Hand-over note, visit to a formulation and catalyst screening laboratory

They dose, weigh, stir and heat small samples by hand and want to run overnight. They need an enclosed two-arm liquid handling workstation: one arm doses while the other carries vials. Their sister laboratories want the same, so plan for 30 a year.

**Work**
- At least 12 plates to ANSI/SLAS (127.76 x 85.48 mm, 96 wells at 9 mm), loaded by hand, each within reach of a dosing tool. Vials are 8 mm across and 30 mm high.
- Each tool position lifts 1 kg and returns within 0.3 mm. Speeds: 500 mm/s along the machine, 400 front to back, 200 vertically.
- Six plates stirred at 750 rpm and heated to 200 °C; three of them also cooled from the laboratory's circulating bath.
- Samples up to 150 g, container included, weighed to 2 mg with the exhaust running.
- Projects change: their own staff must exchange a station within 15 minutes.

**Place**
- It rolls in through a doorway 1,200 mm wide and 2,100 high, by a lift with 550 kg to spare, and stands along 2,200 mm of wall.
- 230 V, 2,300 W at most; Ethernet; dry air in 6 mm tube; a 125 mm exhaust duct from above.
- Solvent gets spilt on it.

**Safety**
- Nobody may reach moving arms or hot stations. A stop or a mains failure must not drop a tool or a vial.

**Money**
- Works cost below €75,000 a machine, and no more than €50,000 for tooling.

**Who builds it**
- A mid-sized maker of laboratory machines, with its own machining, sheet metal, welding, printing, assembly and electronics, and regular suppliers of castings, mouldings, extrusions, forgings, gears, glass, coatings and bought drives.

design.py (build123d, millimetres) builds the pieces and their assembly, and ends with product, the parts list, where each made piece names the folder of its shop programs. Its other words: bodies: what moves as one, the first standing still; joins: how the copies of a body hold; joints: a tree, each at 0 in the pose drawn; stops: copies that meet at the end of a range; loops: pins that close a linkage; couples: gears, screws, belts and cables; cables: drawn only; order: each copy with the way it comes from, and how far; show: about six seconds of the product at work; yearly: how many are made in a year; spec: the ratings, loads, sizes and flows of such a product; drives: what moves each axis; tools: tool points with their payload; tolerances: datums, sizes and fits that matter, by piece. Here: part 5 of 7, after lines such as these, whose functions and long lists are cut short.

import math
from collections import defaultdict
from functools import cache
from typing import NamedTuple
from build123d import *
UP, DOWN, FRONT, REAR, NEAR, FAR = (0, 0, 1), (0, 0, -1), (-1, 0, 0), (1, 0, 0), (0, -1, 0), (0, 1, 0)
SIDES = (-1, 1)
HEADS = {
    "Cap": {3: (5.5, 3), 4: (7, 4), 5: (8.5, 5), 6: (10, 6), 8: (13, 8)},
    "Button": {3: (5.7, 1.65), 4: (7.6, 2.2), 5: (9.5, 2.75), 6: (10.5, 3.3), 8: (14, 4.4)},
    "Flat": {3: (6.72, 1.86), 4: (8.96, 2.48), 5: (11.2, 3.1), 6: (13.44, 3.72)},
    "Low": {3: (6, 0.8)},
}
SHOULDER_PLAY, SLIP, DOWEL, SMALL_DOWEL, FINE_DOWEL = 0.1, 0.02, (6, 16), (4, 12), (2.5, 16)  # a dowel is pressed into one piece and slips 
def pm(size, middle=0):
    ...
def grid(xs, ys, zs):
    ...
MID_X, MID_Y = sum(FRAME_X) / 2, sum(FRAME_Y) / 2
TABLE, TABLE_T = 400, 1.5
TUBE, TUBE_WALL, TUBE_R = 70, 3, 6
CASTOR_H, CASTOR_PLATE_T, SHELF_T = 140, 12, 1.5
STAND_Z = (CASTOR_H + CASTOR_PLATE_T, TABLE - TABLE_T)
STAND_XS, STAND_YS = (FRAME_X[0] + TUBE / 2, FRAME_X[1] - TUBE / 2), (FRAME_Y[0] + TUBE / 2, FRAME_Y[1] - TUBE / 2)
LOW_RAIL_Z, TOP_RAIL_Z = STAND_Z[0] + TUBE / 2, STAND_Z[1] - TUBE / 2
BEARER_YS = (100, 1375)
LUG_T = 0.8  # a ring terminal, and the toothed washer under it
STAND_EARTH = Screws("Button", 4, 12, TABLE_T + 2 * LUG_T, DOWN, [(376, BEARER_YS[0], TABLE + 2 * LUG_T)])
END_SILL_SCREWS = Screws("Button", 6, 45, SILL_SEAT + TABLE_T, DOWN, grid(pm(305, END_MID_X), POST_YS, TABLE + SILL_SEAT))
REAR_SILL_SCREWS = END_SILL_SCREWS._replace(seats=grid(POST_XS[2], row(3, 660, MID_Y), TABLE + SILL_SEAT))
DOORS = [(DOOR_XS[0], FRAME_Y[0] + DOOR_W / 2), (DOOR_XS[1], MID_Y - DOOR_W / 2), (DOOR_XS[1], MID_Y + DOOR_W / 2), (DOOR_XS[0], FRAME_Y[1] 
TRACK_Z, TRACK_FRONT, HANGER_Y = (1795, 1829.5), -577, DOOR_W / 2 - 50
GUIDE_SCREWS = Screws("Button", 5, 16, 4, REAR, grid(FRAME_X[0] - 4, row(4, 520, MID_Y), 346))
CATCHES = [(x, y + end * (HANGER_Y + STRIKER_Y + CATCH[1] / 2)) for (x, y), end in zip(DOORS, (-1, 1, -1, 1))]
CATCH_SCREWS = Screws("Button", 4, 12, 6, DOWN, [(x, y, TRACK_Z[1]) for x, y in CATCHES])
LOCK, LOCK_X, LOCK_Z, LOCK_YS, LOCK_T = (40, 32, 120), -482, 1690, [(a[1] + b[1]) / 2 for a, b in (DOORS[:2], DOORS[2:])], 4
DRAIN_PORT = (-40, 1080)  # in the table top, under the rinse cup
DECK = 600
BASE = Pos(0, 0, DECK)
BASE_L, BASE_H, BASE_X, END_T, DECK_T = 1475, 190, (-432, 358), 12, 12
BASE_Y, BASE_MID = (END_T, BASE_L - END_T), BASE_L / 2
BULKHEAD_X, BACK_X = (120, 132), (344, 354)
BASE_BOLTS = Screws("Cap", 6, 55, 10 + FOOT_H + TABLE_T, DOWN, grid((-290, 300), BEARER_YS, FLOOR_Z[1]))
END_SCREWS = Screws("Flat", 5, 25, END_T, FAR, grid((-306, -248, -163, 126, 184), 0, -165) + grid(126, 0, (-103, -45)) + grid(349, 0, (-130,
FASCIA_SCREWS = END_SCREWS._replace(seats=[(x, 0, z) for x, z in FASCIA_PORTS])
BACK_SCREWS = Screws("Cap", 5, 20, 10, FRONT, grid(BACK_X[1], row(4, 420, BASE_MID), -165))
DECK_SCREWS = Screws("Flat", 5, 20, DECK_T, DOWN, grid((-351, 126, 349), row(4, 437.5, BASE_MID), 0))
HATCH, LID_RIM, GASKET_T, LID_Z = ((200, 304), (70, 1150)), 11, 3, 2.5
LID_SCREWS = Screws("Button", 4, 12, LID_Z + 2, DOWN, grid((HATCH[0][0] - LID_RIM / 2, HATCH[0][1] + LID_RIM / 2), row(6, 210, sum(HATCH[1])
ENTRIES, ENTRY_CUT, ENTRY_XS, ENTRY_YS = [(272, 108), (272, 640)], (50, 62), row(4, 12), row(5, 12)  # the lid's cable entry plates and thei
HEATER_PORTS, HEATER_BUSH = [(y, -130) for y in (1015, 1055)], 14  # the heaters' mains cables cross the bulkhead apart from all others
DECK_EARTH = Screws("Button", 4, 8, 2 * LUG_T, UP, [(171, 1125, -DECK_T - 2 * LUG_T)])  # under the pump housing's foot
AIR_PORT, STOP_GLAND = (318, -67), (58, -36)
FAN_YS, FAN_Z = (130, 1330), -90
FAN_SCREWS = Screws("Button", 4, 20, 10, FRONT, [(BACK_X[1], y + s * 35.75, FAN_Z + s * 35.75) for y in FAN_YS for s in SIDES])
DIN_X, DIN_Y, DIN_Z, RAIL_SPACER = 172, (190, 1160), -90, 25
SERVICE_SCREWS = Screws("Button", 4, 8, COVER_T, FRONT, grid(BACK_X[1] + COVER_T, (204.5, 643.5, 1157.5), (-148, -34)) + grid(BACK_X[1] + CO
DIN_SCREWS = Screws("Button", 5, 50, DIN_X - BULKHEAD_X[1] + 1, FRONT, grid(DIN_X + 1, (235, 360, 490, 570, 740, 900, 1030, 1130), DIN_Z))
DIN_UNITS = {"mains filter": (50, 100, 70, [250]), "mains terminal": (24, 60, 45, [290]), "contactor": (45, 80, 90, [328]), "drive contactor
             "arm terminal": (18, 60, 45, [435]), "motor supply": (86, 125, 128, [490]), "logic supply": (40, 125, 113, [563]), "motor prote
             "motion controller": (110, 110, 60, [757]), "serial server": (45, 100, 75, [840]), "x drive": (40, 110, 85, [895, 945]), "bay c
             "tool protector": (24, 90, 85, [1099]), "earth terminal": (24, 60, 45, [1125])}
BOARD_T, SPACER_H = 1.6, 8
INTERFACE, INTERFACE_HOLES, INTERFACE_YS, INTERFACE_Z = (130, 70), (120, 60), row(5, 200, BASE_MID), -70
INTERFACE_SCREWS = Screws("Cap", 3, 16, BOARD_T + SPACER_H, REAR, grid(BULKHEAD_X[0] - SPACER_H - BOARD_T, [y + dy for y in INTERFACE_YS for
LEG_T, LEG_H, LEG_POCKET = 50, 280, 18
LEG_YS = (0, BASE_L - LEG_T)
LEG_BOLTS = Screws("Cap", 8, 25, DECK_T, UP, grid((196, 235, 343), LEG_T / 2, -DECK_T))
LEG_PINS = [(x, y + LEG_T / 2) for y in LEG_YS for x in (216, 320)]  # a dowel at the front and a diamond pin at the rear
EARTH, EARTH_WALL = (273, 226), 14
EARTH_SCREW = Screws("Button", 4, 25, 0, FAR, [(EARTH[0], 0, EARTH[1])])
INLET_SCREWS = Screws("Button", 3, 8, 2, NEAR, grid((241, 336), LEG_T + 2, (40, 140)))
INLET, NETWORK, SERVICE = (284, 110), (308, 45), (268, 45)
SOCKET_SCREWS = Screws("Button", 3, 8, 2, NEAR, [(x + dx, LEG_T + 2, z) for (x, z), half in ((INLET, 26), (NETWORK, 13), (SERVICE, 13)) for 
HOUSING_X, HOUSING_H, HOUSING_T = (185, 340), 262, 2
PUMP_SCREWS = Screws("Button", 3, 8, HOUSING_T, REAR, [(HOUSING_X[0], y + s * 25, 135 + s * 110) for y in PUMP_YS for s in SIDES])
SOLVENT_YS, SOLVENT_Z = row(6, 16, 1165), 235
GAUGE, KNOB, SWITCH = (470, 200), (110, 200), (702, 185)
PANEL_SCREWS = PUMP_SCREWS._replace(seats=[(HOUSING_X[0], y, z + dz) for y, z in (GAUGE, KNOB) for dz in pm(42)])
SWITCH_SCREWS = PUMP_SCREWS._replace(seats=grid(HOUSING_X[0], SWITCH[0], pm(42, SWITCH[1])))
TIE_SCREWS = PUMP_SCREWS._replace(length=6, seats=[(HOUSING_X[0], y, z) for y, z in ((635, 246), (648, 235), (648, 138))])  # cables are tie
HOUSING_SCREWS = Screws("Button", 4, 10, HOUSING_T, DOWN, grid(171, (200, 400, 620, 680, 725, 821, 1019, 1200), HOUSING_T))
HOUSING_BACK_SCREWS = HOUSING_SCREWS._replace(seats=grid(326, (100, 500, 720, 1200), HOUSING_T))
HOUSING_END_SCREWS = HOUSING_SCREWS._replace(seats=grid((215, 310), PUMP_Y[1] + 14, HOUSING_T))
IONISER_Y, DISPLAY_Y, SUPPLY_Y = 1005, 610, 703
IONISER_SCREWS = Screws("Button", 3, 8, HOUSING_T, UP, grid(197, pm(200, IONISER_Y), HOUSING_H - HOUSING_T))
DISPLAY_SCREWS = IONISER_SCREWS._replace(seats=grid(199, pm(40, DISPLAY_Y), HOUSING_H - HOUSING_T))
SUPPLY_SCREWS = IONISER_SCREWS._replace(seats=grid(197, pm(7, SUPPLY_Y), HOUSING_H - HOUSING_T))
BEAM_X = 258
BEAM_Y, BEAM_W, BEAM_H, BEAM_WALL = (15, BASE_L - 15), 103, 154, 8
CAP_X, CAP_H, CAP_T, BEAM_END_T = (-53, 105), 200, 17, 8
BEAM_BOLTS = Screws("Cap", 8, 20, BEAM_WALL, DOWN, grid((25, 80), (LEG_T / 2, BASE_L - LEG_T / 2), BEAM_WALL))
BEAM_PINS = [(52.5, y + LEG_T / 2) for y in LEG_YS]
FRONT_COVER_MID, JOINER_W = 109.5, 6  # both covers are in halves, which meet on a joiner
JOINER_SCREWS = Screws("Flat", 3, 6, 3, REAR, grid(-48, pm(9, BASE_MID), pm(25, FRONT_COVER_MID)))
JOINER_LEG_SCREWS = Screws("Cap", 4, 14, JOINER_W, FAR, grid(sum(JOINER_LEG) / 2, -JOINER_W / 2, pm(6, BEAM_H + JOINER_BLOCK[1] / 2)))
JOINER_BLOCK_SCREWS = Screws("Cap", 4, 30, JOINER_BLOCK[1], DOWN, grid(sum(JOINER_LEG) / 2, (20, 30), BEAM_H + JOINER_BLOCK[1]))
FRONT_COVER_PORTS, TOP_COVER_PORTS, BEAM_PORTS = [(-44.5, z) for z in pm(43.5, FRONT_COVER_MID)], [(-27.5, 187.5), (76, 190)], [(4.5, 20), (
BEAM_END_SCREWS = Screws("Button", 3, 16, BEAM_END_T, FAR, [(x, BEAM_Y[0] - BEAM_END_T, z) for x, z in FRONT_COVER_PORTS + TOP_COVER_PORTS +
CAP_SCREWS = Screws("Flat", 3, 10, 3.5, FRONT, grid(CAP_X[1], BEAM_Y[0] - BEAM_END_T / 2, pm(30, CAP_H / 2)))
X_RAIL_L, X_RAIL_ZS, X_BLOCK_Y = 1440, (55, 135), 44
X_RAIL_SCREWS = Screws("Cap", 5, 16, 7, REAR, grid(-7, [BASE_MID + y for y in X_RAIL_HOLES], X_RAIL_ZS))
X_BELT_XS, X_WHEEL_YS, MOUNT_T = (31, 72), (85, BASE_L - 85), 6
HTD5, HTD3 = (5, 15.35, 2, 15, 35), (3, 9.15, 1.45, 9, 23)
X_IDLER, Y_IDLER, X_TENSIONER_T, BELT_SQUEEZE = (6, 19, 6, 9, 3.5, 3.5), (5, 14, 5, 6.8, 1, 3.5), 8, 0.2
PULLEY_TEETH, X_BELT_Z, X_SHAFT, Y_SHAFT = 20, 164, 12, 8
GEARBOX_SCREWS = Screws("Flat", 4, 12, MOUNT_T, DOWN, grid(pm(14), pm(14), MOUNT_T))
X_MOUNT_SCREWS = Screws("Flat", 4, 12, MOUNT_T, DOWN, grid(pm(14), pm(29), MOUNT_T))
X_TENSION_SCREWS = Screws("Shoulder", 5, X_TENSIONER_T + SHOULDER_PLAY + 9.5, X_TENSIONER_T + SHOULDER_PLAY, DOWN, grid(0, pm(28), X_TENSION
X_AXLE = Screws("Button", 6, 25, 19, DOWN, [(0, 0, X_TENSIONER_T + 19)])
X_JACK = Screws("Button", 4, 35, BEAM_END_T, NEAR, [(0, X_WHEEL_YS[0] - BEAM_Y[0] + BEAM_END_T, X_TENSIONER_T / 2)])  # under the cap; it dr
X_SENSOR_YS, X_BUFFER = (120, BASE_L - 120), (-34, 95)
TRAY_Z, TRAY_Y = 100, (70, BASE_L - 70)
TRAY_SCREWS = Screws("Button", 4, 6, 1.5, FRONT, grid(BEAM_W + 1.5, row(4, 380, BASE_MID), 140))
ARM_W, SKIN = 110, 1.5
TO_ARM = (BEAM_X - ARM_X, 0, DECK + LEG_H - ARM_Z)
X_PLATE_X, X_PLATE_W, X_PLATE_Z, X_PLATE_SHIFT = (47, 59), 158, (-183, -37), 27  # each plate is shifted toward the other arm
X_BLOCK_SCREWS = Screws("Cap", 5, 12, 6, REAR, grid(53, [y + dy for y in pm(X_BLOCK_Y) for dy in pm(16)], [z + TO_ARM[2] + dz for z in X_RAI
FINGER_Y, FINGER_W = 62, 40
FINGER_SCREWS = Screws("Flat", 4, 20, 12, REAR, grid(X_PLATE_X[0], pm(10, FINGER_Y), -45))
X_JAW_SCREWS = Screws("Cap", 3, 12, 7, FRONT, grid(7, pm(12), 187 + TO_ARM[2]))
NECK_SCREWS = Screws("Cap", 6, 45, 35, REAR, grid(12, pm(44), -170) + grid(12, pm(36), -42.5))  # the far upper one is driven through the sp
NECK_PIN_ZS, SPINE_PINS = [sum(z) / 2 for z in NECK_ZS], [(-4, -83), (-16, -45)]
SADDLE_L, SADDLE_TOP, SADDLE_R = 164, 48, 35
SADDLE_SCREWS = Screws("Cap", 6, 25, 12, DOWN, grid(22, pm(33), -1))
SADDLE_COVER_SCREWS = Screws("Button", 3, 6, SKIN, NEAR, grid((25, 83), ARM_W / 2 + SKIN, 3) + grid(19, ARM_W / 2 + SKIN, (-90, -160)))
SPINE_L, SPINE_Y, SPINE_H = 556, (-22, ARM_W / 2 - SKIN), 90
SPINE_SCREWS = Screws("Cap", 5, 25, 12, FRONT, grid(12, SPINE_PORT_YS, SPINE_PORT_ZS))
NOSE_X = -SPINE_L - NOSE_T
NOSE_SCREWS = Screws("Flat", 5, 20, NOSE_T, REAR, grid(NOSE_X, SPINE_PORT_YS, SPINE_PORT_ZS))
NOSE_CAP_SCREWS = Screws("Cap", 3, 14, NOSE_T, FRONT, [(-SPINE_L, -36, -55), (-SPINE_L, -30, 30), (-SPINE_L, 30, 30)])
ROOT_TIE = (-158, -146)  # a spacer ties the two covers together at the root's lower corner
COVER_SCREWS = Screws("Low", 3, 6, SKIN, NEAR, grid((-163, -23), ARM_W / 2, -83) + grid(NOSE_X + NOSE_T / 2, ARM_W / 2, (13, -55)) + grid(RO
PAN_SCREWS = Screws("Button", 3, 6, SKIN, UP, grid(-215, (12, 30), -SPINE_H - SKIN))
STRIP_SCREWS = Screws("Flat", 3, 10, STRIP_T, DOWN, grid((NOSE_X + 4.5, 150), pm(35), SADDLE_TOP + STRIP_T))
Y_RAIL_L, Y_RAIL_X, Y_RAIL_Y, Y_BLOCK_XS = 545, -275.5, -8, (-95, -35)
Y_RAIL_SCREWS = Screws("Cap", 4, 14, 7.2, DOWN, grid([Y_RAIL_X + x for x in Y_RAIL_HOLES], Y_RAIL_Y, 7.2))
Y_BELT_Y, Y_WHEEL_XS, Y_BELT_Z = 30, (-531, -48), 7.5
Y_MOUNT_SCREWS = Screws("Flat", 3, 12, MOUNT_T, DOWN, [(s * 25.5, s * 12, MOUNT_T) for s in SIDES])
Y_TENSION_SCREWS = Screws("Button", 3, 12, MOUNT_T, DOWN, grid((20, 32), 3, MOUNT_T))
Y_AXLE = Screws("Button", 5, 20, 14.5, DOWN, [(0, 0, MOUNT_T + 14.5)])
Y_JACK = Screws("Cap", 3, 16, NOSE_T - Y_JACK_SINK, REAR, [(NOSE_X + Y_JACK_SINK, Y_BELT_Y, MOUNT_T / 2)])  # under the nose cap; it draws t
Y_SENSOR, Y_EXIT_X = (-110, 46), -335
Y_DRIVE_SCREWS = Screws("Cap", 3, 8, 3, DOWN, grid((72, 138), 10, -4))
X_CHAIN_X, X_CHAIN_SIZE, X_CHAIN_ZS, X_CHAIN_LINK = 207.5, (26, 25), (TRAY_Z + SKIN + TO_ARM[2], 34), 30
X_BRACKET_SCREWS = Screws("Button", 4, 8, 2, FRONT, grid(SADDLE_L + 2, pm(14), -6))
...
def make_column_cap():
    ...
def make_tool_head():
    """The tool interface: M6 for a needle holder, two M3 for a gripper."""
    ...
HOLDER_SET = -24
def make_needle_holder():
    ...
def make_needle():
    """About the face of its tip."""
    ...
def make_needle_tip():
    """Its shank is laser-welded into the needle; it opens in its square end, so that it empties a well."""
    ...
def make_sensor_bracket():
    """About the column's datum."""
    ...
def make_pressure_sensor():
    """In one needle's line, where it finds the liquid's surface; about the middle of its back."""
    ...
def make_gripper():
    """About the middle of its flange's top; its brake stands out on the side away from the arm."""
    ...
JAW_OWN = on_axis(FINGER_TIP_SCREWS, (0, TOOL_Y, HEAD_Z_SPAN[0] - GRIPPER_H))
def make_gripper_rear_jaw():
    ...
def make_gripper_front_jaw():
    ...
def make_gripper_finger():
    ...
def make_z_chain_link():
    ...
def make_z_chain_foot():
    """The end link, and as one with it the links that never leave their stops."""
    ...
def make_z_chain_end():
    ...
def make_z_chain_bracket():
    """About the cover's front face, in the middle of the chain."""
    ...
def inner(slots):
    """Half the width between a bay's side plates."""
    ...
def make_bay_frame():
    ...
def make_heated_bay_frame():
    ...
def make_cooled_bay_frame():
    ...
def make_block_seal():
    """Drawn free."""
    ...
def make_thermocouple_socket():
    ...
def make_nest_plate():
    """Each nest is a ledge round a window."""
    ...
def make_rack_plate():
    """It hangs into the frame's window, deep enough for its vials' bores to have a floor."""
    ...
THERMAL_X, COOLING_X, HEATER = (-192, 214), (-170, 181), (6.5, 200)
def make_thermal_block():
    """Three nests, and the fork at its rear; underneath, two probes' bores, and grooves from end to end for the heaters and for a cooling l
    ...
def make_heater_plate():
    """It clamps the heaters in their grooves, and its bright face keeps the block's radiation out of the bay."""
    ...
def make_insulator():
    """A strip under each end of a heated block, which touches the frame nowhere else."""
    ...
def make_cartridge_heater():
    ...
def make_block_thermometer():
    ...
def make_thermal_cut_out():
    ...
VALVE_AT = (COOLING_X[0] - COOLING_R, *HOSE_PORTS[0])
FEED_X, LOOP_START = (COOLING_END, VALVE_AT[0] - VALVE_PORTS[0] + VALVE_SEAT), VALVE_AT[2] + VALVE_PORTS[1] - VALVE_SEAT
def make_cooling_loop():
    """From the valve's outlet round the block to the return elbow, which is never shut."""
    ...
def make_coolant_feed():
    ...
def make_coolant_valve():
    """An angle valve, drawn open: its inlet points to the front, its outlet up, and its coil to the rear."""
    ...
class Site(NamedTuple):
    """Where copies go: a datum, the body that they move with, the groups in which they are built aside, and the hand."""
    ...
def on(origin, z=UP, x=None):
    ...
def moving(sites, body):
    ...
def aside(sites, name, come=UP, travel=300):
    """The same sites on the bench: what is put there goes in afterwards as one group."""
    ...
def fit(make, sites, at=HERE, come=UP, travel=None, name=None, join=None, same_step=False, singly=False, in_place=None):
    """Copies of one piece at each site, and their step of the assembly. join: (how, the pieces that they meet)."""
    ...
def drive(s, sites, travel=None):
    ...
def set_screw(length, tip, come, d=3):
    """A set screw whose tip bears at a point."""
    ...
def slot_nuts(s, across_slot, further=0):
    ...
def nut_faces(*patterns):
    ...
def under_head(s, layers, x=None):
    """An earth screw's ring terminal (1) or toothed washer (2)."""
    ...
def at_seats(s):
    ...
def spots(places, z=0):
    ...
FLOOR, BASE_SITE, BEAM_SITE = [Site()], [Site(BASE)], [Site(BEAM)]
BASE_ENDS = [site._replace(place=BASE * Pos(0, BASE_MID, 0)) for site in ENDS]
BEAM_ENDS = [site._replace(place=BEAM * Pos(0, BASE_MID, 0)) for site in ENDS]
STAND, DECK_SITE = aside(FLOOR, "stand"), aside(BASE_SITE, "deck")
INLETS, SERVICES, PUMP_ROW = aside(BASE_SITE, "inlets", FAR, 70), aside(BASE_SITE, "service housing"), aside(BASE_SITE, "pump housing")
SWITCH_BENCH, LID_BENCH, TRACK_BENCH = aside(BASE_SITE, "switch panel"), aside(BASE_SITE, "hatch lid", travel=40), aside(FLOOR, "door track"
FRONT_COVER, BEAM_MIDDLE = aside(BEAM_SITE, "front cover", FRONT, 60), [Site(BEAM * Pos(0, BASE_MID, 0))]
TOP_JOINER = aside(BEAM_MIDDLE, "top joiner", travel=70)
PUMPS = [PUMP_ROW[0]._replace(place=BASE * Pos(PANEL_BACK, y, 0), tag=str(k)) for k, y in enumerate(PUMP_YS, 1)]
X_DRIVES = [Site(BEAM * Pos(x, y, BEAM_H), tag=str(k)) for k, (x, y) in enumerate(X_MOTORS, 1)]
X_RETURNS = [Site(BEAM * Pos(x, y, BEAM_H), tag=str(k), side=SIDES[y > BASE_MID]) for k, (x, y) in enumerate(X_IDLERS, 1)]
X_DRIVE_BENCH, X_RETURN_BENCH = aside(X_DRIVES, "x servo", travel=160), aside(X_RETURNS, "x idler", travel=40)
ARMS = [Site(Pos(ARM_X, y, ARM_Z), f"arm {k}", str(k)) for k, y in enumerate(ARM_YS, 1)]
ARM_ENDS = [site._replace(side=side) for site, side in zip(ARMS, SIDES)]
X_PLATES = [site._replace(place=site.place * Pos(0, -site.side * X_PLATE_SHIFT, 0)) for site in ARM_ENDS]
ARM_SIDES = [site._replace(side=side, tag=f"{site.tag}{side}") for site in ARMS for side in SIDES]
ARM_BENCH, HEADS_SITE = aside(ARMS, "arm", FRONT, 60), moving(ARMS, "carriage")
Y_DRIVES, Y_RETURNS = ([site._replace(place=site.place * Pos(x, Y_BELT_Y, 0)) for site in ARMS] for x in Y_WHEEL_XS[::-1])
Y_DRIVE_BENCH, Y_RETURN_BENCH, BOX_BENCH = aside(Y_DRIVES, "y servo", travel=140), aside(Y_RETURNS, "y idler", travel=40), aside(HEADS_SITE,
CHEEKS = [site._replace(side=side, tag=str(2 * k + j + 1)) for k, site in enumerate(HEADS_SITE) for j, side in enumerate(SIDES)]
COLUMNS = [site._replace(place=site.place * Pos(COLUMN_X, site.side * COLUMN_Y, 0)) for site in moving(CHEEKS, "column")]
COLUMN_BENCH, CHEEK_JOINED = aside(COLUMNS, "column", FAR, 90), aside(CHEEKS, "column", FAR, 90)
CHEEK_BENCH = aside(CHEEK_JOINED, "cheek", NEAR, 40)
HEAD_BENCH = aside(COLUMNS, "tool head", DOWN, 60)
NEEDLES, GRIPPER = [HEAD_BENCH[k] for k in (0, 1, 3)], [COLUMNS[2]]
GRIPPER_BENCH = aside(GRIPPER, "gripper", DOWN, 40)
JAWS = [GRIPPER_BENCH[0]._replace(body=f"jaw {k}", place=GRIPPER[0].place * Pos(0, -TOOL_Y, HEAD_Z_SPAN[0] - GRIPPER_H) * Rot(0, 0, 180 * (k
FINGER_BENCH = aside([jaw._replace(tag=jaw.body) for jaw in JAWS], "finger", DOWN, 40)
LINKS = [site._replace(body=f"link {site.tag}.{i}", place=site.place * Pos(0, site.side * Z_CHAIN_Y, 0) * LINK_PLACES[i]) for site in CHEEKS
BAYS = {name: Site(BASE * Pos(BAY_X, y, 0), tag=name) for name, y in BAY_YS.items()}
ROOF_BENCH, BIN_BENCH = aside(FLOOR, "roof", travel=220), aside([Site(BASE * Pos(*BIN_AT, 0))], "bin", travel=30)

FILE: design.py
DOOR_BENCH = [aside([Site(Pos(x, y, 0), f"door {k}", str(k))], "door", NEAR if k < 3 else FAR, 950)[0] for k, (x, y) in enumerate(DOORS, 1)]
LOCKS = [ROOF_BENCH[0]._replace(place=Pos(0, y, 0), tag=str(k)) for k, y in enumerate(LOCK_YS, 1)]
LOCK_BENCH = aside(LOCKS, "door lock", DOWN, 40)
TOOL_BENCH = [aside([Site(BASE * Pos(x, TOOL_TRAY_Y, TOOL_FLOOR), tag=str(k))], "hand tool", travel=30) for k, x in enumerate(TOOL_XS, 1)]
PIN_HEAD_ZS = [length - PIN_SEAT for length in PIN_LS]


def bays(*names):
    return [BAYS[name] for name in names or BAYS]


def bench(*names):
    return aside(bays(*names), "bay", travel=30)


def bay_screws(s, *names):
    sites = [site._replace(place=site.place * Pos(0, side * (inner(BAY_SLOTS[site.tag]) + SIDE_T), 0), side=-side) for site in bench(*names) for side in SIDES]
    return drive(s, sites)


def side_plates(make, side, *names):
    return fit(make, [site._replace(place=site.place * Pos(0, side * (inner(BAY_SLOTS[site.tag]) + SIDE_T), 0)) for site in bench(*names)], come=(0, side, 0))


def turned(z=0, y=0):
    """A piece that is alike on both sides of an arm, turned half round for the near side."""
    return lambda side: [Pos(0, side * y, z) * Rot(0, 0, 90 - 90 * side)]


def on_cheek(y):
    return lambda side: [on((PINION_AT[0], side * y, PINION_AT[1]), (0, side, 0), REAR)]


def along_rotor(x, z=ROTOR_Z, way=REAR):
    return [on((x, 0, z), way, FAR)]


def in_nests(*which):
    return [Pos(NEST_XS[k], 0, NEST_Z) for k in which]


def in_track(sites, *doors):
    """Where these doors' catches hang; they slide in from the nearer end."""
    return [sites[0]._replace(place=Pos(*CATCHES[k], TRACK_Z[1] - CATCH_SCREWS.grip), side=SIDES[k > 1]) for k in doors]


def on_rail(y):
    return on((DIN_X, y, DIN_Z), REAR, DOWN)


def din(make):
    return fit(make, BASE_SITE, [on_rail(y) for y in DIN_UNITS[make.__name__[5:].replace("_", " ")][3]], REAR, 200, join=("snap", "Din rail"))


def bends(corners, radii):
    """Where a line through rounded corners comes to each and leaves it: the corner's number, -1 or 1, the place and the way."""
    runs = [b - a for a, b in zip(corners, corners[1:])]
    reach = [0] + [radius * math.tan(math.radians(a.get_angle(b)) / 2) for radius, a, b in zip(radii[1:], runs, runs[1:])] + [0]
    room = [1] + [min(1, run.length / (a + b + 1e-9)) for run, a, b in zip(runs, reach, reach[1:])] + [1]
    for i, corner in enumerate(corners):
        for k, sign in ((i - 1, -1), (i, 1)):
            if 0 <= k < len(runs):
                way = runs[k].normalized()
                yield i, sign, corner + way * (sign * reach[i] * min(room[i], room[i + 1])), way


STIRRED, PLAIN, FITTED, UNHEATED = ("stir", "cooled"), ("wash", "teach", "plates", "rack", "empty"), ("stir", "cooled", "balance"), ("teach", "plates", "rack", "empty")
ROTOR_BENCH = aside(bench(*STIRRED), "rotor", FRONT, 60)
ROTORS, STIR_X = moving(ROTOR_BENCH, "rotor"), WALL_XS[1] + 8
SEAT_X = WALL_XS[1] - 5
ELBOWS = [Pos(-BAY_L / 2, *port) * Rot(-tilt, 0, 0) for port, tilt in zip(HOSE_PORTS, ELBOW_TILTS)]
COUPLED = [elbow * on((-reach, -COUPLING[2], 0), NEAR) for elbow, reach in zip(ELBOWS, ELBOW_REACHES)]
TAIL_WAYS = [(0, -math.cos(math.radians(tilt)), math.sin(math.radians(tilt))) for tilt in ELBOW_TILTS]
FRAME_BENCH = aside(bench(*STIRRED), "frame", DOWN, 40)
TIES = [on(at, way, FAR) for i, sign, at, way in bends([Vector(u, BOX_TUBE_HOLE[1], z) for u, z, _ in TUBE_LOOP], [r for *_, r in TUBE_LOOP]) if i and sign > 0]

# Joins: heaters, probes and the cooling loop are bedded in high-temperature heat-transfer cement ("glue") before the heater plate goes on; rivet nuts are upset and the nuts of unions, elbows and valve swage ferrules onto their tubes ("crimp")
if __name__ == "__main__":
    assembly = Compound(children=[
        *fit(make_stand_leg, STAND, [Pos(*at) for at in grid(STAND_XS, STAND_YS, sum(STAND_Z) / 2)]),  # Stand leg
        *fit(make_castor_plate, STAND, [Pos(*at) for at in grid(STAND_XS, STAND_YS, CASTOR_H)], DOWN, join=("weld", "Stand leg")),  # Castor plate
        *fit(make_stand_low_rail, STAND, [Pos(x, MID_Y, LOW_RAIL_Z) for x in STAND_XS], travel=300, join=("weld", "Stand leg")),  # Stand low rail
        *fit(make_stand_low_cross, STAND, [Pos(MID_X, y, LOW_RAIL_Z) for y in STAND_YS], travel=300, join=("weld", "Stand leg")),  # Stand low cross
        *fit(make_shelf, STAND, [Pos(MID_X, MID_Y, LOW_RAIL_Z + TUBE / 2)], travel=220, join=("weld", "Stand low rail")),  # Shelf
        *fit(make_stand_front_rail, STAND, [Pos(STAND_XS[0], MID_Y, TOP_RAIL_Z)], join=("weld", "Stand leg")),  # Stand front rail
        *fit(make_stand_rear_rail, STAND, [Pos(STAND_XS[1], MID_Y, TOP_RAIL_Z)], join=("weld", "Stand leg")),  # Stand rear rail
        *fit(make_stand_top_cross, STAND, [Pos(MID_X, y, TOP_RAIL_Z) for y in STAND_YS], join=("weld", "Stand leg")),  # Stand top cross
        *fit(make_stand_bearer, STAND, [Pos(MID_X, y, TOP_RAIL_Z) for y in BEARER_YS], join=("weld", "Stand front rail", "Stand rear rail")),  # Stand bearer
        *fit(make_rivet_nut, STAND, nut_faces(END_SILL_SCREWS, REAR_SILL_SCREWS, BASE_BOLTS.moved(dz=DECK)), join=("crimp", "Stand top cross", "Stand rear rail", "Stand bearer")),  # Rivet nut
        *fit(make_earth_rivet_nut, STAND, nut_faces(STAND_EARTH), join=("crimp", "Stand bearer")),  # Earth rivet nut
        *fit(make_guide_rivet_nut, STAND, nut_faces(GUIDE_SCREWS), FRONT, join=("crimp", "Stand front rail")),  # Guide rivet nut
        *fit(make_castor_fork, STAND, [Pos(*at) for at in grid(STAND_XS, STAND_YS, 0)], DOWN),  # Castor fork
        *fit(make_castor_wheel, STAND, [on((x - 32, y, 50), FAR) for x, y, _ in grid(STAND_XS, STAND_YS, 0)], same_step=True),  # Castor wheel
        *fit(make_table_top, FLOOR),  # Table top
        *fit(make_tube_bushing, FLOOR, spots([DRAIN_PORT], TABLE), join=("press", "Table top")),  # Tube bushing
        *fit(make_lock_washer, FLOOR, under_head(STAND_EARTH, 2)),  # Lock washer
        *fit(make_earth_lug, FLOOR, under_head(STAND_EARTH, 1, FAR)),  # Earth lug
        *drive(STAND_EARTH, FLOOR),  # Button screw M4x12
        *fit(make_base_foot, BASE_SITE, [Pos(x, y, TABLE - DECK) for x, y, _ in BASE_BOLTS.seats]),  # Base foot

        *fit(make_base_floor, BASE_SITE),  # Base floor
        *drive(BASE_BOLTS, BASE_SITE),  # Cap screw M6x55
        *fit(make_bulkhead, BASE_SITE),  # Bulkhead
        *fit(make_bulkhead_bushing, BASE_SITE, [on((BULKHEAD_X[1], *port), REAR) for port in HEATER_PORTS], REAR, join=("press", "Bulkhead")),  # Bulkhead bushing
        *fit(make_rail_spacer, BASE_SITE, [on((BULKHEAD_X[1], y, z), REAR) for _, y, z in DIN_SCREWS.seats], REAR),  # Rail spacer
        *fit(make_din_rail, BASE_SITE, [on_rail(DIN_Y[0])], REAR),  # Din rail
        *drive(DIN_SCREWS, BASE_SITE),  # Button screw M5x50
        *fit(make_base_back, BASE_SITE, come=REAR),  # Base back
        *drive(BACK_SCREWS, BASE_SITE),  # Cap screw M5x20
        *fit(make_base_right_end, BASE_SITE, come=NEAR),  # Base right end
        *fit(make_base_left_end, BASE_SITE, [Pos(0, BASE_L, 0)], FAR),  # Base left end
        *fit(make_base_fascia, BASE_SITE, come=FRONT),  # Base fascia
        *drive(END_SCREWS._replace(seats=END_SCREWS.seats + FASCIA_SCREWS.seats).moved(dy=-BASE_MID).mirrored(), BASE_ENDS),  # Flat screw M5x25
        *fit(make_air_plate, BASE_SITE, [Pos(AIR_PORT[0], 4, AIR_PORT[1])], NEAR),  # Air plate
        *fit(make_air_fitting, BASE_SITE, [on((AIR_PORT[0], 2, AIR_PORT[1]), NEAR)], NEAR),  # Air fitting
        *fit(make_cable_gland, BASE_SITE, [on((BACK_X[1], *STOP_GLAND), REAR)], REAR),  # Cable gland
        *fit(make_fan, BASE_SITE, [Pos(BACK_X[0], y, FAN_Z) for y in FAN_YS], travel=160),  # Fan
        *drive(FAN_SCREWS, BASE_SITE),  # Button screw M4x20
        *din(make_earth_terminal),  # Earth terminal
        *din(make_tool_protector),  # Tool protector
        *din(make_bay_controller),  # Bay controller
        *din(make_x_drive),  # X drive
        *din(make_serial_server),  # Serial server
        *din(make_motion_controller),  # Motion controller
        *din(make_logic_protector),  # Logic protector
        *din(make_motor_protector),  # Motor protector
        *din(make_logic_supply),  # Logic supply
        *din(make_motor_supply),  # Motor supply
        *din(make_arm_terminal),  # Arm terminal
        *din(make_safety_relay),  # Safety relay
        *din(make_drive_contactor),  # Drive contactor
        *din(make_contactor),  # Contactor
        *din(make_mains_terminal),  # Mains terminal
        *din(make_mains_filter),  # Mains filter
        *fit(make_service_cover, BASE_SITE, come=REAR),  # Service cover
        *drive(SERVICE_SCREWS, BASE_SITE),  # Button screw M4x8
        *fit(make_board_spacer, BASE_SITE, [on((BULKHEAD_X[0], y, z), FRONT) for _, y, z in INTERFACE_SCREWS.seats], FRONT),  # Board spacer
        *fit(make_interface_board, BASE_SITE, [on((BULKHEAD_X[0] - SPACER_H, y, INTERFACE_Z), FRONT, NEAR) for y in INTERFACE_YS], FRONT),  # Interface board
        *drive(INTERFACE_SCREWS, BASE_SITE),  # Cap screw M3x16
        *fit(make_deck, DECK_SITE),  # Deck
        *fit(make_dowel, DECK_SITE, spots(DECK_PINS + LEG_PINS[::2], -DOWEL[1] / 2), join=("press", "Deck")),  # Dowel
        *fit(make_diamond_pin, DECK_SITE, spots(LEG_PINS[1::2], -DOWEL[1] / 2), join=("press", "Deck")),  # Diamond pin
        *fit(make_lock_washer, DECK_SITE, under_head(DECK_EARTH, 2), DOWN),  # Lock washer
        *fit(make_earth_lug, DECK_SITE, under_head(DECK_EARTH, 1, NEAR), DOWN),  # Earth lug
        *drive(DECK_EARTH, DECK_SITE),  # Button screw M4x8
        *fit(make_leg, DECK_SITE, [Pos(0, y, 0) for y in LEG_YS]),  # Leg
        *drive(LEG_BOLTS._replace(seats=[seat for s in both_ends(LEG_BOLTS) for seat in s.seats]), DECK_SITE),  # Cap screw M8x25
        *fit(make_dowel, DECK_SITE, [Pos(BEAM_X + x, y, LEG_H - DOWEL[1] / 2) for x, y in BEAM_PINS], join=("press", "Leg")),  # Dowel
        *drive(DECK_SCREWS, BASE_SITE),  # Flat screw M5x20
        *drive(EARTH_SCREW, BASE_SITE),  # Button screw M4x25
        *fit(make_lock_washer, BASE_SITE, [on((EARTH[0], EARTH_WALL, EARTH[1]), FAR)], FAR, 60),  # Lock washer
        *fit(make_earth_lug, BASE_SITE, [on((EARTH[0], EARTH_WALL + LUG_T, EARTH[1]), FAR, DOWN)], FAR, 60),  # Earth lug
        *fit(make_nut, BASE_SITE, [on((EARTH[0], EARTH_WALL + 2 * LUG_T, EARTH[1]), FAR)], FAR, 60),  # Nut
        *fit(make_inlet_plate, INLETS),  # Inlet plate
        *fit(make_mains_inlet, INLETS, [Pos(INLET[0], LEG_T, INLET[1])], NEAR),  # Mains inlet
        *fit(make_network_socket, INLETS, [Pos(x, LEG_T, z) for x, z in (NETWORK, SERVICE)], NEAR),  # Network socket
        *drive(SOCKET_SCREWS, INLETS),  # Button screw M3x8
        *drive(INLET_SCREWS, BASE_SITE),  # Button screw M3x8
        *fit(make_mains_plug, BASE_SITE, [Pos(INLET[0], LEG_T, INLET[1])], NEAR, join=("press", "Mains inlet")),  # Mains plug
        *fit(make_network_plug, BASE_SITE, [Pos(x, LEG_T, z) for x, z in (NETWORK, SERVICE)], NEAR, join=("press", "Network socket")),  # Network plug
        *fit(make_hatch_gasket, BASE_SITE, join=("glue", "Deck")),  # Hatch gasket
        *fit(make_hatch_lid, LID_BENCH),  # Hatch lid
        *fit(make_entry_plate, LID_BENCH, spots(ENTRIES, LID_Z + HOUSING_T), join=("press", "Hatch lid")),  # Entry plate
        *drive(LID_SCREWS, BASE_SITE),  # Button screw M4x12
        *fit(make_housing_back, BASE_SITE),  # Housing back
        *drive(HOUSING_BACK_SCREWS, BASE_SITE),  # Button screw M4x10
        *fit(make_service_housing, SERVICES),  # Service housing
        *fit(make_clinch_nut, SERVICES, slot_nuts(TIE_SCREWS, UP), REAR, join=("press", "Service housing")),  # Clinch nut
        *drive(TIE_SCREWS, SERVICES),  # Button screw M3x6
        *fit(make_air_gauge, SERVICES, [Pos(PANEL_BACK, *GAUGE)], REAR),  # Air gauge
        *fit(make_air_regulator, SERVICES, [Pos(PANEL_BACK, *KNOB)], REAR),  # Air regulator
        *drive(PANEL_SCREWS, SERVICES),  # Button screw M3x8
        *fit(make_flow_display, SERVICES, [Pos(199, DISPLAY_Y, HOUSING_H)]),  # Flow display
        *drive(DISPLAY_SCREWS, SERVICES),  # Button screw M3x8
        *fit(make_switch_panel, SWITCH_BENCH),  # Switch panel
        *fit(make_ioniser_supply, SWITCH_BENCH, [Pos(197, SUPPLY_Y, HOUSING_H)]),  # Ioniser supply
        *drive(SUPPLY_SCREWS, SWITCH_BENCH),  # Button screw M3x8
        *fit(make_power_switch, SWITCH_BENCH, [Pos(PANEL_BACK, *SWITCH)], REAR),  # Power switch
        *drive(SWITCH_SCREWS, SWITCH_BENCH),  # Button screw M3x8
        *fit(make_pump_housing, PUMP_ROW),  # Pump housing
        *fit(make_tube_bushing, PUMP_ROW, [on((HOUSING_X[0], y, SOLVENT_Z), FRONT) for y in SOLVENT_YS], FRONT, join=("press", "Pump housing")),  # Tube bushing
        *fit(make_ioniser_bar, PUMP_ROW, [Pos(197, IONISER_Y, HOUSING_H)]),  # Ioniser bar
        *drive(IONISER_SCREWS, PUMP_ROW),  # Button screw M3x8
        *fit(make_pump_body, PUMPS, come=REAR, travel=190),  # Pump body
        *fit(make_pump_valve, PUMPS, same_step=True),  # Pump valve
        *fit(make_syringe_barrel, PUMPS, [Pos(-16, 0, 0)], same_step=True),  # Syringe barrel
        *fit(make_syringe_plunger, moving(PUMPS, "plunger"), same_step=True),  # Syringe plunger
        *drive(PUMP_SCREWS, PUMP_ROW),  # Button screw M3x8
        *drive(HOUSING_SCREWS, BASE_SITE),  # Button screw M4x10
        *fit(make_housing_end, BASE_SITE),  # Housing end
        *drive(HOUSING_END_SCREWS, BASE_SITE),  # Button screw M4x10
        *fit(make_beam, BEAM_SITE),  # Beam
        *drive(BEAM_BOLTS, BEAM_SITE, 180),  # Cap screw M8x20
        *fit(make_x_rail, BEAM_SITE, [on((0, BASE_MID, z), FRONT, FAR) for z in X_RAIL_ZS], FRONT, 70),  # X rail
        *drive(X_RAIL_SCREWS, BEAM_SITE, 70),  # Cap screw M5x16
        *fit(make_home_sensor, BEAM_SITE, [on((-27, y, X_BUFFER[1]), FRONT) for y in X_SENSOR_YS], FRONT),  # Home sensor
        *fit(make_sensor_nut, BEAM_SITE, [on((0, y, X_BUFFER[1]), FRONT) for y in X_SENSOR_YS], FRONT, 60),  # Sensor nut
        *fit(make_x_motor_mount, X_DRIVE_BENCH),  # X motor mount
        *fit(make_x_servo, X_DRIVE_BENCH, come=DOWN),  # X servo
        *fit(make_x_servo_shaft, moving(X_DRIVE_BENCH, "x pulley"), same_step=True),  # X servo shaft
        *drive(GEARBOX_SCREWS, X_DRIVE_BENCH),  # Flat screw M4x12
        *fit(make_x_pulley, moving(X_DRIVE_BENCH, "x pulley"), [Pos(0, 0, X_BELT_Z - BEAM_H)]),  # X pulley
        *drive(set_screw(6, (X_SHAFT / 2 - 0.5, 0, X_BELT_Z - BEAM_H + HTD5[3] / 2), REAR, 4), moving(X_DRIVE_BENCH, "x pulley"), 30),  # Set screw M4x6
        *drive(X_MOUNT_SCREWS, X_DRIVES),  # Flat screw M4x12
        *fit(make_x_tensioner, X_RETURNS, turned()),  # X tensioner
        *fit(make_tensioner_screw, X_RETURNS, at_seats(X_TENSION_SCREWS)),  # Tensioner screw
        *fit(make_x_idler_spacer, X_RETURNS, [Pos(0, 0, X_TENSIONER_T)]),  # X idler spacer
        *fit(make_x_idler, moving(X_RETURN_BENCH, "x idler"), [Pos(0, 0, X_BELT_Z - BEAM_H)]),  # X idler
        *fit(make_x_bearing_outer, moving(X_RETURN_BENCH, "x idler"), [Pos(0, 0, z) for z in X_BEARING_ZS[:2]], DOWN, 40, join=("press", "X idler"), singly=True),  # X bearing outer
        *fit(make_x_bearing_inner, X_RETURN_BENCH, [Pos(0, 0, z) for z in X_BEARING_ZS[:2]], same_step=True, singly=True),  # X bearing inner
        *fit(make_x_idler_spacer, X_RETURNS, [Pos(0, 0, X_BEARING_ZS[2])]),  # X idler spacer
        *drive(X_AXLE, X_RETURNS),  # Button screw M6x25
        *fit(make_x_belt, BEAM_SITE, [Pos(x, BASE_MID, X_BELT_Z) * Rot(0, 0, 90) for x in X_BELT_XS], in_place="wound"),  # X belt
        *fit(make_x_block, X_PLATES, [on((TO_ARM[0], y, z + TO_ARM[2]), FRONT, FAR) for y in pm(X_BLOCK_Y) for z in X_RAIL_ZS], FAR, 290),  # X block
        *fit(make_x_plate, X_PLATE_BENCH := aside(X_PLATES, "x plate", FRONT, 50), come=FRONT),  # X plate
        *fit(make_small_dowel, X_PLATE_BENCH, [on((X_PLATE_X[0] - SMALL_DOWEL[1] / 2, 0, z), REAR) for z in NECK_PIN_ZS], FRONT, join=("press", "X plate")),  # Small dowel
        *drive(X_BLOCK_SCREWS, X_PLATES),  # Cap screw M5x12
        *fit(make_arm_buffer, [X_PLATES[0]._replace(side=1)], [on((X_PLATE_BUFFER[0], X_PLATE_W / 2, X_PLATE_BUFFER[1]), FAR)], FAR),  # Arm buffer
        *fit(make_short_finger, ARMS[:1], [Pos(0, FINGER_Y, 0)]),  # Short finger
        *fit(make_long_finger, ARMS[1:], [Pos(0, -FINGER_Y, 0)]),  # Long finger
        *drive(FINGER_SCREWS.mirrored(), ARM_ENDS),  # Flat screw M4x20
        *fit(make_x_belt_jaw, X_JAWS := [site._replace(place=site.place * Pos(back, -side * FINGER_Y, 0)) for site, back, side in zip(ARMS, X_BELT_BACKS, SIDES)], [Pos(0, 0, X_BELT_Z + TO_ARM[2])]),  # X belt jaw
        *drive(X_JAW_SCREWS, X_JAWS),  # Cap screw M3x12
        *fit(make_front_joiner, FRONT_COVER, [Pos(0, BASE_MID, FRONT_COVER_MID)]),  # Front joiner
        *fit(make_beam_front_cover, FRONT_COVER, [Location(), Pos(0, BASE_L, 2 * FRONT_COVER_MID) * Rot(180, 0, 0)], FRONT),  # Beam front cover
        *drive(JOINER_SCREWS, FRONT_COVER),  # Flat screw M3x6
        *fit(make_joiner_block, BEAM_MIDDLE),  # Joiner block
        *drive(JOINER_BLOCK_SCREWS, BEAM_MIDDLE),  # Cap screw M4x30
        *fit(make_top_joiner, TOP_JOINER),  # Top joiner
        *fit(make_fine_dowel, TOP_JOINER, [on((x, -FINE_DOWEL[1] / 2, z), FAR) for x, z in TOP_COVER_PORTS], NEAR, join=("press", "Top joiner")),  # Fine dowel
        *drive(JOINER_LEG_SCREWS, BEAM_MIDDLE),  # Cap screw M4x14
        *fit(make_beam_top_cover, BEAM_MIDDLE, come=NEAR),  # Beam top cover
        *fit(make_far_top_cover, BEAM_MIDDLE, come=FAR),  # Far top cover
        *fit(make_beam_end, BEAM_END_BENCH := aside(BEAM_ENDS, "beam end", FAR, 40), lambda side: [Pos(0, side * (BEAM_Y[1] - BASE_MID + BEAM_END_T / 2), 0)]),  # Beam end
        *fit(make_x_buffer, BEAM_END_BENCH, lambda side: [on((X_BUFFER[0], side * (BEAM_Y[1] - BASE_MID), X_BUFFER[1]), (0, -side, 0))], NEAR),  # X buffer
        *drive(BEAM_END_SCREWS.moved(dy=-BASE_MID).mirrored(), BEAM_ENDS),  # Button screw M3x16
        *drive(X_JACK, X_RETURNS),  # Button screw M4x35
        *fit(make_beam_cap, BEAM_ENDS, lambda side: [Pos(0, side * (BEAM_Y[1] - BASE_MID), CAP_H * (side > 0)) * Rot(90 + 90 * side, 0, 0)], FAR),  # Beam cap
        *drive(CAP_SCREWS.moved(dy=-BASE_MID).mirrored(), BEAM_ENDS),  # Flat screw M3x10
        *fit(make_chain_tray, BEAM_SITE, come=REAR),  # Chain tray
        *drive(TRAY_SCREWS, BEAM_SITE),  # Button screw M4x6
        *fit(make_x_chain_run, BEAM_ENDS, lambda side: [Pos(X_CHAIN_X - TO_ARM[0], side * (BASE_MID - X_RUN_Y[1]), TRAY_Z + SKIN) * Rot(0, 0, -90 * side)], travel=110),  # X chain run
        *drive(X_RUN_SCREWS.moved(dy=-BASE_MID).mirrored(), BEAM_ENDS),  # Button screw M3x6
        *fit(make_arm_spine, ARM_BENCH),  # Arm spine
        *fit(make_upright, UPRIGHT_BENCH := aside(ARM_BENCH, "upright", REAR, 40)),  # Upright
        *fit(make_small_dowel, UPRIGHT_BENCH, [on((-SMALL_DOWEL[1] / 2, y, z), REAR) for y, z in SPINE_PINS], FRONT, join=("press", "Upright")),  # Small dowel
        *drive(SPINE_SCREWS, ARM_BENCH, 60),  # Cap screw M5x25
        *drive(NECK_SCREWS, ARMS, SPINE_L + 70),  # Cap screw M6x45
        *fit(make_saddle, ARMS),  # Saddle
        *drive(SADDLE_SCREWS, ARMS, 80),  # Cap screw M6x25
        *fit(make_saddle_cover, ARM_SIDES, lambda side: [Pos(0, side * (ARM_W + SKIN) / 2, 0)], FAR),  # Saddle cover
        *drive(SADDLE_COVER_SCREWS, ARM_SIDES),  # Button screw M3x6
        *fit(make_y_drive, ARMS, [Pos(105, 10, -7)], travel=70),  # Y drive
        *drive(Y_DRIVE_SCREWS, ARMS, 70),  # Cap screw M3x8
        *fit(make_x_chain_bracket, ARMS, [Pos(SADDLE_L, 0, 0)], REAR),  # X chain bracket
        *drive(X_BRACKET_SCREWS, ARMS),  # Button screw M4x8
        *fit(make_x_chain_bend, ARM_ENDS, lambda side: [Pos(X_CHAIN_X, 10 * side, X_CHAIN_ZS[1] - X_CHAIN_SIZE[1]) * Rot(0, 0, -90 * side)], FAR, 110),  # X chain bend
        *drive(X_CHAIN_SCREWS.mirrored(), ARM_ENDS),  # Button screw M3x6
        *fit(make_y_rail, ARMS, [Pos(Y_RAIL_X, Y_RAIL_Y, 0)]),  # Y rail
        *drive(Y_RAIL_SCREWS, ARMS),  # Cap screw M4x14
        *fit(make_y_block, HEADS_SITE, [Pos(x, Y_RAIL_Y, 0) for x in Y_BLOCK_XS], FRONT, SPINE_L),  # Y block
        *fit(make_home_sensor, ARMS, [Pos(*Y_SENSOR, Y_PLATE_Z[0] - 1)]),  # Home sensor
        *fit(make_sensor_nut, ARMS, [Pos(*Y_SENSOR, 0)], travel=60),  # Sensor nut
        *fit(make_y_motor_mount, Y_DRIVE_BENCH),  # Y motor mount
        *fit(make_y_servo, Y_DRIVE_BENCH, come=DOWN),  # Y servo
        *fit(make_y_servo_shaft, moving(Y_DRIVE_BENCH, "y pulley"), same_step=True),  # Y servo shaft
        *drive(GEARBOX_SCREWS, Y_DRIVE_BENCH),  # Flat screw M4x12
        *fit(make_y_pulley, moving(Y_DRIVE_BENCH, "y pulley"), [Pos(0, 0, Y_BELT_Z)]),  # Y pulley
        *drive(set_screw(4, (3.5, 0, Y_BELT_Z + HTD3[3] / 2), REAR), moving(Y_DRIVE_BENCH, "y pulley")),  # Set screw M3x4
        *drive(Y_MOUNT_SCREWS, Y_DRIVES),  # Flat screw M3x12
        *fit(make_y_tensioner, Y_RETURNS),  # Y tensioner
        *drive(Y_TENSION_SCREWS, Y_RETURNS),  # Button screw M3x12
        *fit(make_y_idler_spacer, Y_RETURNS, [Pos(0, 0, MOUNT_T)]),  # Y idler spacer
        *fit(make_y_idler, moving(Y_RETURN_BENCH, "y idler"), [Pos(0, 0, Y_BELT_Z)]),  # Y idler
        *fit(make_y_bearing_outer, moving(Y_RETURN_BENCH, "y idler"), [Pos(0, 0, z) for z in Y_BEARING_ZS[:2]], DOWN, 40, join=("press", "Y idler"), singly=True),  # Y bearing outer
        *fit(make_y_bearing_inner, Y_RETURN_BENCH, [Pos(0, 0, z) for z in Y_BEARING_ZS[:2]], same_step=True, singly=True),  # Y bearing inner
        *fit(make_y_idler_collar, Y_RETURNS, [Pos(0, 0, Y_BEARING_ZS[2])]),  # Y idler collar
        *drive(Y_AXLE, Y_RETURNS),  # Button screw M5x20
        *fit(make_y_belt, ARMS, [Pos(sum(Y_WHEEL_XS) / 2, Y_BELT_Y, Y_BELT_Z)], in_place="wound"),  # Y belt
        *fit(make_y_belt_lug, HEADS_SITE, [Pos(Y_LUG_X, Y_BELT_BACK, Y_BELT_Z)]),  # Y belt lug
        *fit(make_y_belt_jaw, HEADS_SITE, [Pos(Y_LUG_X, Y_BELT_BACK, Y_BELT_Z) * Rot(0, 0, 90)]),  # Y belt jaw
        *drive(Y_JAW_SCREWS, HEADS_SITE),  # Cap screw M3x12
        *fit(make_y_chain_run, ARMS, [Pos(Y_RUN_X[0], Y_CHAIN_Y, Y_CHAIN_ZS[0])], travel=130),  # Y chain run
        *drive(Y_RUN_SCREWS, ARMS),  # Flat screw M3x8
        *fit(make_y_chain_bend, HEADS_SITE, [Pos(0, Y_CHAIN_Y, Y_CHAIN_ZS[1])]),  # Y chain bend
        *fit(make_y_plate, PLATE_BENCH := aside(HEADS_SITE, "y plate", travel=60)),  # Y plate

        *fit(make_root_buffer, PLATE_BENCH, [on((Y_PLATE_X[1], *Y_BUFFER), REAR)], REAR),  # Root buffer
        *drive(Y_BLOCK_SCREWS, HEADS_SITE),  # Cap screw M4x12
        *drive(Y_LUG_SCREWS, HEADS_SITE),  # Cap screw M3x14
        *drive(Y_CHAIN_SCREWS, HEADS_SITE),  # Cap screw M3x12
        *fit(make_column_spine, COLUMN_BENCH, lambda side: [Pos(0, 0, COLUMN_MID) * Rot(90 - 90 * side, 0, 0)]),  # Column spine
        *fit(make_z_rail, COLUMN_BENCH, lambda side: [on((0, 0, COLUMN_MID), (0, -side, 0), UP)], NEAR),  # Z rail
        *drive(Z_RAIL_SCREWS, COLUMN_BENCH),  # Cap screw M3x8
        *fit(make_rack, COLUMN_BENCH, lambda side: [Pos(RACK_PITCH_X, -side * RACK_SIZE[1] / 2, RACK_Z) * Rot(90 - 90 * side, 0, 0)], NEAR),  # Rack
        *drive(RACK_SCREWS, COLUMN_BENCH),  # Cap screw M3x10
        *drive(Z_FLAG_SCREW, COLUMN_BENCH),  # Cap screw M3x5
        *fit(make_sensor_bracket, COLUMN_BENCH[3:], come=NEAR),  # Sensor bracket
        *drive(SENSOR_BRACKET_SCREWS, COLUMN_BENCH[3:]),  # Button screw M3x6
        *fit(make_pressure_sensor, COLUMN_BENCH[3:], [Pos(*SENSOR_AT)], FRONT),  # Pressure sensor
        *drive(SENSOR_SCREWS, COLUMN_BENCH[3:]),  # Button screw M3x6
        *fit(make_z_block, CHEEK_JOINED, lambda side: [on((COLUMN_X, side * COLUMN_Y, z), (0, -side, 0), UP) for z in Z_BLOCK_ZS], DOWN, 130),  # Z block
        *fit(make_stop_pin, COLUMN_BENCH, lambda side: [on((Z_STOP_X, 0, COLUMN_MID + z), (0, -side, 0)) for z in Z_STOP_ZS], NEAR),  # Stop pin
        *fit(make_near_cheek, CHEEK_BENCH[::2]),  # Near cheek
        *fit(make_far_cheek, CHEEK_BENCH[1::2]),  # Far cheek
        *fit(make_z_servo, CHEEK_BENCH, on_cheek(CHEEK_Y[0]), NEAR),  # Z servo
        *fit(make_z_servo_shaft, PINIONS := moving(CHEEK_BENCH, "pinion"), on_cheek(CHEEK_Y[0]), same_step=True),  # Z servo shaft
        *drive(Z_MOTOR_SCREWS, CHEEK_BENCH),  # Flat screw M3x16
        *fit(make_pinion, PINIONS, on_cheek(COLUMN_Y - RACK_SIZE[1] - PINION_HUB), FAR),  # Pinion
        *drive(set_screw(4, (PINION_AT[0] + 2.5, COLUMN_Y - RACK_SIZE[1] - PINION_HUB + PINION_SET, PINION_AT[1]), REAR), PINIONS),  # Set screw M3x4
        *fit(make_short_sensor, CHEEK_BENCH, lambda side: [on((Z_SENSOR[0], side * (COLUMN_Y - HEADS["Cap"][3][1] - Z_SENSOR_GAP), Z_SENSOR[1]), (0, side, 0))], FAR),  # Short sensor
        *fit(make_short_sensor_nut, CHEEK_BENCH, lambda side: [on((Z_SENSOR[0], side * CHEEK_Y[1], Z_SENSOR[1]), (0, side, 0))], FAR),  # Short sensor nut
        *drive(Z_BLOCK_SCREWS, CHEEK_JOINED),  # Cap screw M3x12
        *drive(CHEEK_SCREWS, CHEEKS),  # Flat screw M3x16
        *fit(make_hood, HEADS_SITE),  # Hood
        *drive(HOOD_SCREWS, CHEEKS),  # Flat screw M3x16
        *drive(HOOD_FRONT_SCREWS, HEADS_SITE),  # Button screw M3x6
        *fit(make_nose_plate, NOSE_BENCH := aside(ARMS, "nose", FRONT, 60), [Pos(NOSE_X, 0, 0)], FRONT),  # Nose plate
        *fit(make_nose_buffer, NOSE_BENCH, [on((-SPINE_L, *Y_BUFFER), REAR)], REAR),  # Nose buffer
        *drive(NOSE_SCREWS, ARMS),  # Flat screw M5x20
        *drive(Y_JACK, ARMS),  # Cap screw M3x16
        *fit(make_top_strip, ARMS, [Pos(0, 0, SADDLE_TOP)], FRONT),  # Top strip
        *drive(STRIP_SCREWS, ARMS),  # Flat screw M3x10
        *fit(make_nose_cap, ARMS, [Pos(NOSE_X, 0, 0)], FRONT),  # Nose cap
        *drive(NOSE_CAP_SCREWS, ARMS),  # Cap screw M3x14
        *fit(make_root_pan, ARMS, come=DOWN),  # Root pan
        *drive(PAN_SCREWS, ARMS),  # Button screw M3x6
        *fit(make_root_tie, ARMS, [on((ROOT_TIE[0], 0, ROOT_TIE[1]), FAR)], NEAR),  # Root tie
        *fit(make_arm_cover, ARM_SIDES, lambda side: [Pos(0, side * (ARM_W - SKIN) / 2, 0)], FAR, 70),  # Arm cover
        *drive(COVER_SCREWS, ARM_SIDES),  # Low screw M3x6
        *fit(make_tool_head, HEAD_BENCH, turned(), DOWN),  # Tool head
        *fit(make_needle_holder, NEEDLES, lambda side: [Pos(0, side * TOOL_Y, HEAD_Z_SPAN[0])], DOWN),  # Needle holder
        *fit(make_needle, NEEDLE_BENCH := aside(NEEDLES, "needle", DOWN, 170), AT_NEEDLE := lambda side: [Pos(0, side * TOOL_Y, NEEDLE_Z[0])]),  # Needle
        *fit(make_needle_tip, NEEDLE_BENCH, AT_NEEDLE, DOWN, join=("weld", "Needle")),  # Needle tip
        *drive(set_screw(3, (-NEEDLE_D / 2, TOOL_Y, HEAD_Z_SPAN[0] + HOLDER_SET), FRONT), NEEDLES),  # Set screw M3x3
        *fit(make_needle_union, NEEDLES, lambda side: [Pos(0, side * TOOL_Y, NEEDLE_Z[1])], travel=90, join=("crimp", "Needle")),  # Needle union
        *drive(TOOL_HEAD_SCREWS, COLUMNS, 100),  # Cap screw M3x16
        *fit(make_column_cover, COLUMNS, turned(), FAR),  # Column cover
        *drive(COLUMN_SCREWS, COLUMNS, 12),  # Button screw M3x6
        *drive(COLUMN_FRONT_SCREWS, COLUMNS),  # Button screw M3x6
        *fit(make_box_floor, BOX_BENCH),  # Box floor
        *fit(make_standoff, BOX_BENCH, spots(BOX_POSTS, BOX_FLOOR), DOWN, join=("press", "Box floor")),  # Standoff
        *fit(make_clinch_nut, [site._replace(side=side) for site in BOX_BENCH for side in SIDES], lambda side: [on((x, side * (y - 2 * SKIN), z), (0, -side, 0)) for x, y, z in BOX_SCREWS.seats], NEAR, 12, join=("press", "Box floor")),  # Clinch nut
        *fit(make_cable_bushing, BOX_BENCH, [on((BOX_X[0] + SKIN, y, Z_CABLE_IN), REAR) for y in pm(Z_CHAIN_Y)], REAR, join=("press", "Box floor")),  # Cable bushing
        *drive(BOX_FLOOR_SCREWS, HEADS_SITE),  # Button screw M3x8
        *fit(make_column_cap, COLUMNS, turned(COLUMN_Z[1])),  # Column cap
        *drive(COLUMN_CAP_SCREWS, COLUMNS),  # Flat screw M3x8
        *fit(make_z_chain_bracket, COLUMNS, lambda side: [Pos(-COLUMN_W / 2, side * COLUMN_SCREW_Y, CHAIN_END_Z)], FRONT),  # Z chain bracket
        *drive(Z_BRACKET_SCREWS, COLUMNS),  # Button screw M3x8
        *fit(make_z_chain_foot, CHEEKS, lambda side: [Pos(0, side * Z_CHAIN_Y, 0)], FAR),  # Z chain foot
        *drive(Z_FOOT_SCREWS, CHEEKS, 180),  # Button screw M3x5
        *fit(make_z_chain_link, LINKS, in_place="threaded"),  # Z chain link
        *fit(make_z_chain_end, COLUMNS, lambda side: [Pos(CHAIN_END_X, side * COLUMN_SCREW_Y, CHAIN_END_Z) * Rot(0, -270, 0)], in_place="threaded"),  # Z chain end
        *drive(Z_CHAIN_SCREWS, COLUMNS),  # Button screw M3x5
        *fit(make_carriage_board, HEADS_SITE, [Pos(*BOARD_AT, BOX_FLOOR + SPACER_H)], travel=90),  # Carriage board
        *drive(BOARD_SCREWS, HEADS_SITE, 90),  # Cap screw M3x8
        *fit(make_z_drive, HEADS_SITE, [Pos(BOARD_AT[0], -BOARD_AT[1], BOX_FLOOR + SPACER_H)], travel=90),  # Z drive
        *drive(Z_DRIVE_SCREWS, HEADS_SITE, 90),  # Cap screw M3x8
        *fit(make_box_cover, HEADS_SITE, come=REAR),  # Box cover
        *drive(BOX_SCREWS, CHEEKS),  # Button screw M3x6
        *fit(make_cable_bushing, HEADS_SITE, spots([BOX_TUBE_HOLE], HOOD_Z[1]), join=("press", "Box cover")),  # Cable bushing
        *fit(make_cable_tie, HEADS_SITE[:1], TIES, singly=True, in_place="tied"),  # Cable tie
        *fit(make_gripper, GRIPPER_BENCH, [Pos(0, -TOOL_Y, HEAD_Z_SPAN[0])], DOWN),  # Gripper
        *fit(make_gripper_rear_jaw, JAWS[:1], same_step=True),  # Gripper rear jaw
        *fit(make_gripper_front_jaw, JAWS[1:], same_step=True),  # Gripper front jaw
        *fit(make_gripper_finger, FINGER_BENCH, come=DOWN),  # Gripper finger
        *fit(make_fine_dowel, FINGER_BENCH, spots(FINGER_PINS, PIN_TIP), DOWN, join=("press", "Gripper finger")),  # Fine dowel
        *drive(JAW_OWN, JAWS[:1]),  # Cap screw M3x8
        *drive(JAW_OWN._replace(way=REAR, seats=[(-x, y, z) for x, y, z in JAW_OWN.seats]), [JAWS[1]._replace(place=JAWS[0].place)]),  # Cap screw M3x8
        *drive(GRIPPER_SCREWS, GRIPPER, 130),  # Cap screw M3x10
        *fit(make_thermal_block, bench(*STIRRED)),  # Thermal block
        *fit(make_insulator, bench(*STIRRED), [Pos(x, y, INSERT_Z) for x, y, _ in INSERT_SCREWS.seats], DOWN, 40),  # Insulator
        *fit(make_bay_frame, bench(*UNHEATED), come=DOWN, travel=40),  # Bay frame
        *fit(make_heated_bay_frame, FRAME_BENCH[:1]),  # Heated bay frame
        *fit(make_cooled_bay_frame, FRAME_BENCH[1:]),  # Cooled bay frame
        *fit(make_block_seal, FRAME_BENCH, join=("glue", "Heated bay frame", "Cooled bay frame")),  # Block seal
        *fit(make_thermocouple_socket, FRAME_BENCH[1:], spots(THERMOCOUPLES, BAY_H)),  # Thermocouple socket
        *fit(make_nest_plate, bench("teach", "plates", "empty")),  # Nest plate
        *fit(make_rack_plate, bench("rack")),  # Rack plate
        *drive(INSERT_SCREWS, bench(*UNHEATED)),  # Flat screw M3x12
        *drive(BLOCK_SCREW, bench(*STIRRED)),  # Flat screw M3x12
        *fit(make_guide_screw, bench(*STIRRED), at_seats(BLOCK_GUIDE)),  # Guide screw
        *fit(make_cartridge_heater, bench(*STIRRED), [on((THERMAL_X[0], y, HEATER_Z), REAR) for y in HEATER_YS], DOWN, join=("glue", "Thermal block")),  # Cartridge heater
        *fit(make_cartridge_heater, bench(*STIRRED), [on((THERMAL_X[1], y, HEATER_Z), FRONT) for y in HEATER_YS], DOWN, join=("glue", "Thermal block")),  # Cartridge heater
        *fit(make_block_thermometer, bench(*STIRRED), spots(PROBES[:1], THERMAL_Z[0]), DOWN, join=("glue", "Thermal block")),  # Block thermometer
        *fit(make_thermal_cut_out, bench(*STIRRED), spots(PROBES[1:], THERMAL_Z[0]), DOWN, join=("glue", "Thermal block")),  # Thermal cut out
        *fit(make_cooling_loop, bench("cooled"), come=DOWN, join=("glue", "Thermal block")),  # Cooling loop
        *fit(make_heater_plate, bench(*STIRRED), come=DOWN, travel=70),  # Heater plate
        *drive(SHIELD_SCREWS, bench(*STIRRED)),  # Button screw M3x8
        *fit(make_coolant_valve, bench("cooled"), [Pos(*VALVE_AT)], DOWN, join=("crimp", "Cooling loop")),  # Coolant valve
        *fit(make_coolant_feed, bench("cooled"), [on((FEED_X[0], *HOSE_PORTS[0]), REAR)], FRONT, join=("crimp", "Coolant valve")),  # Coolant feed
        *fit(make_hot_washer, bench(*STIRRED), under_head(BLOCK_EARTH, 2), DOWN),  # Hot washer
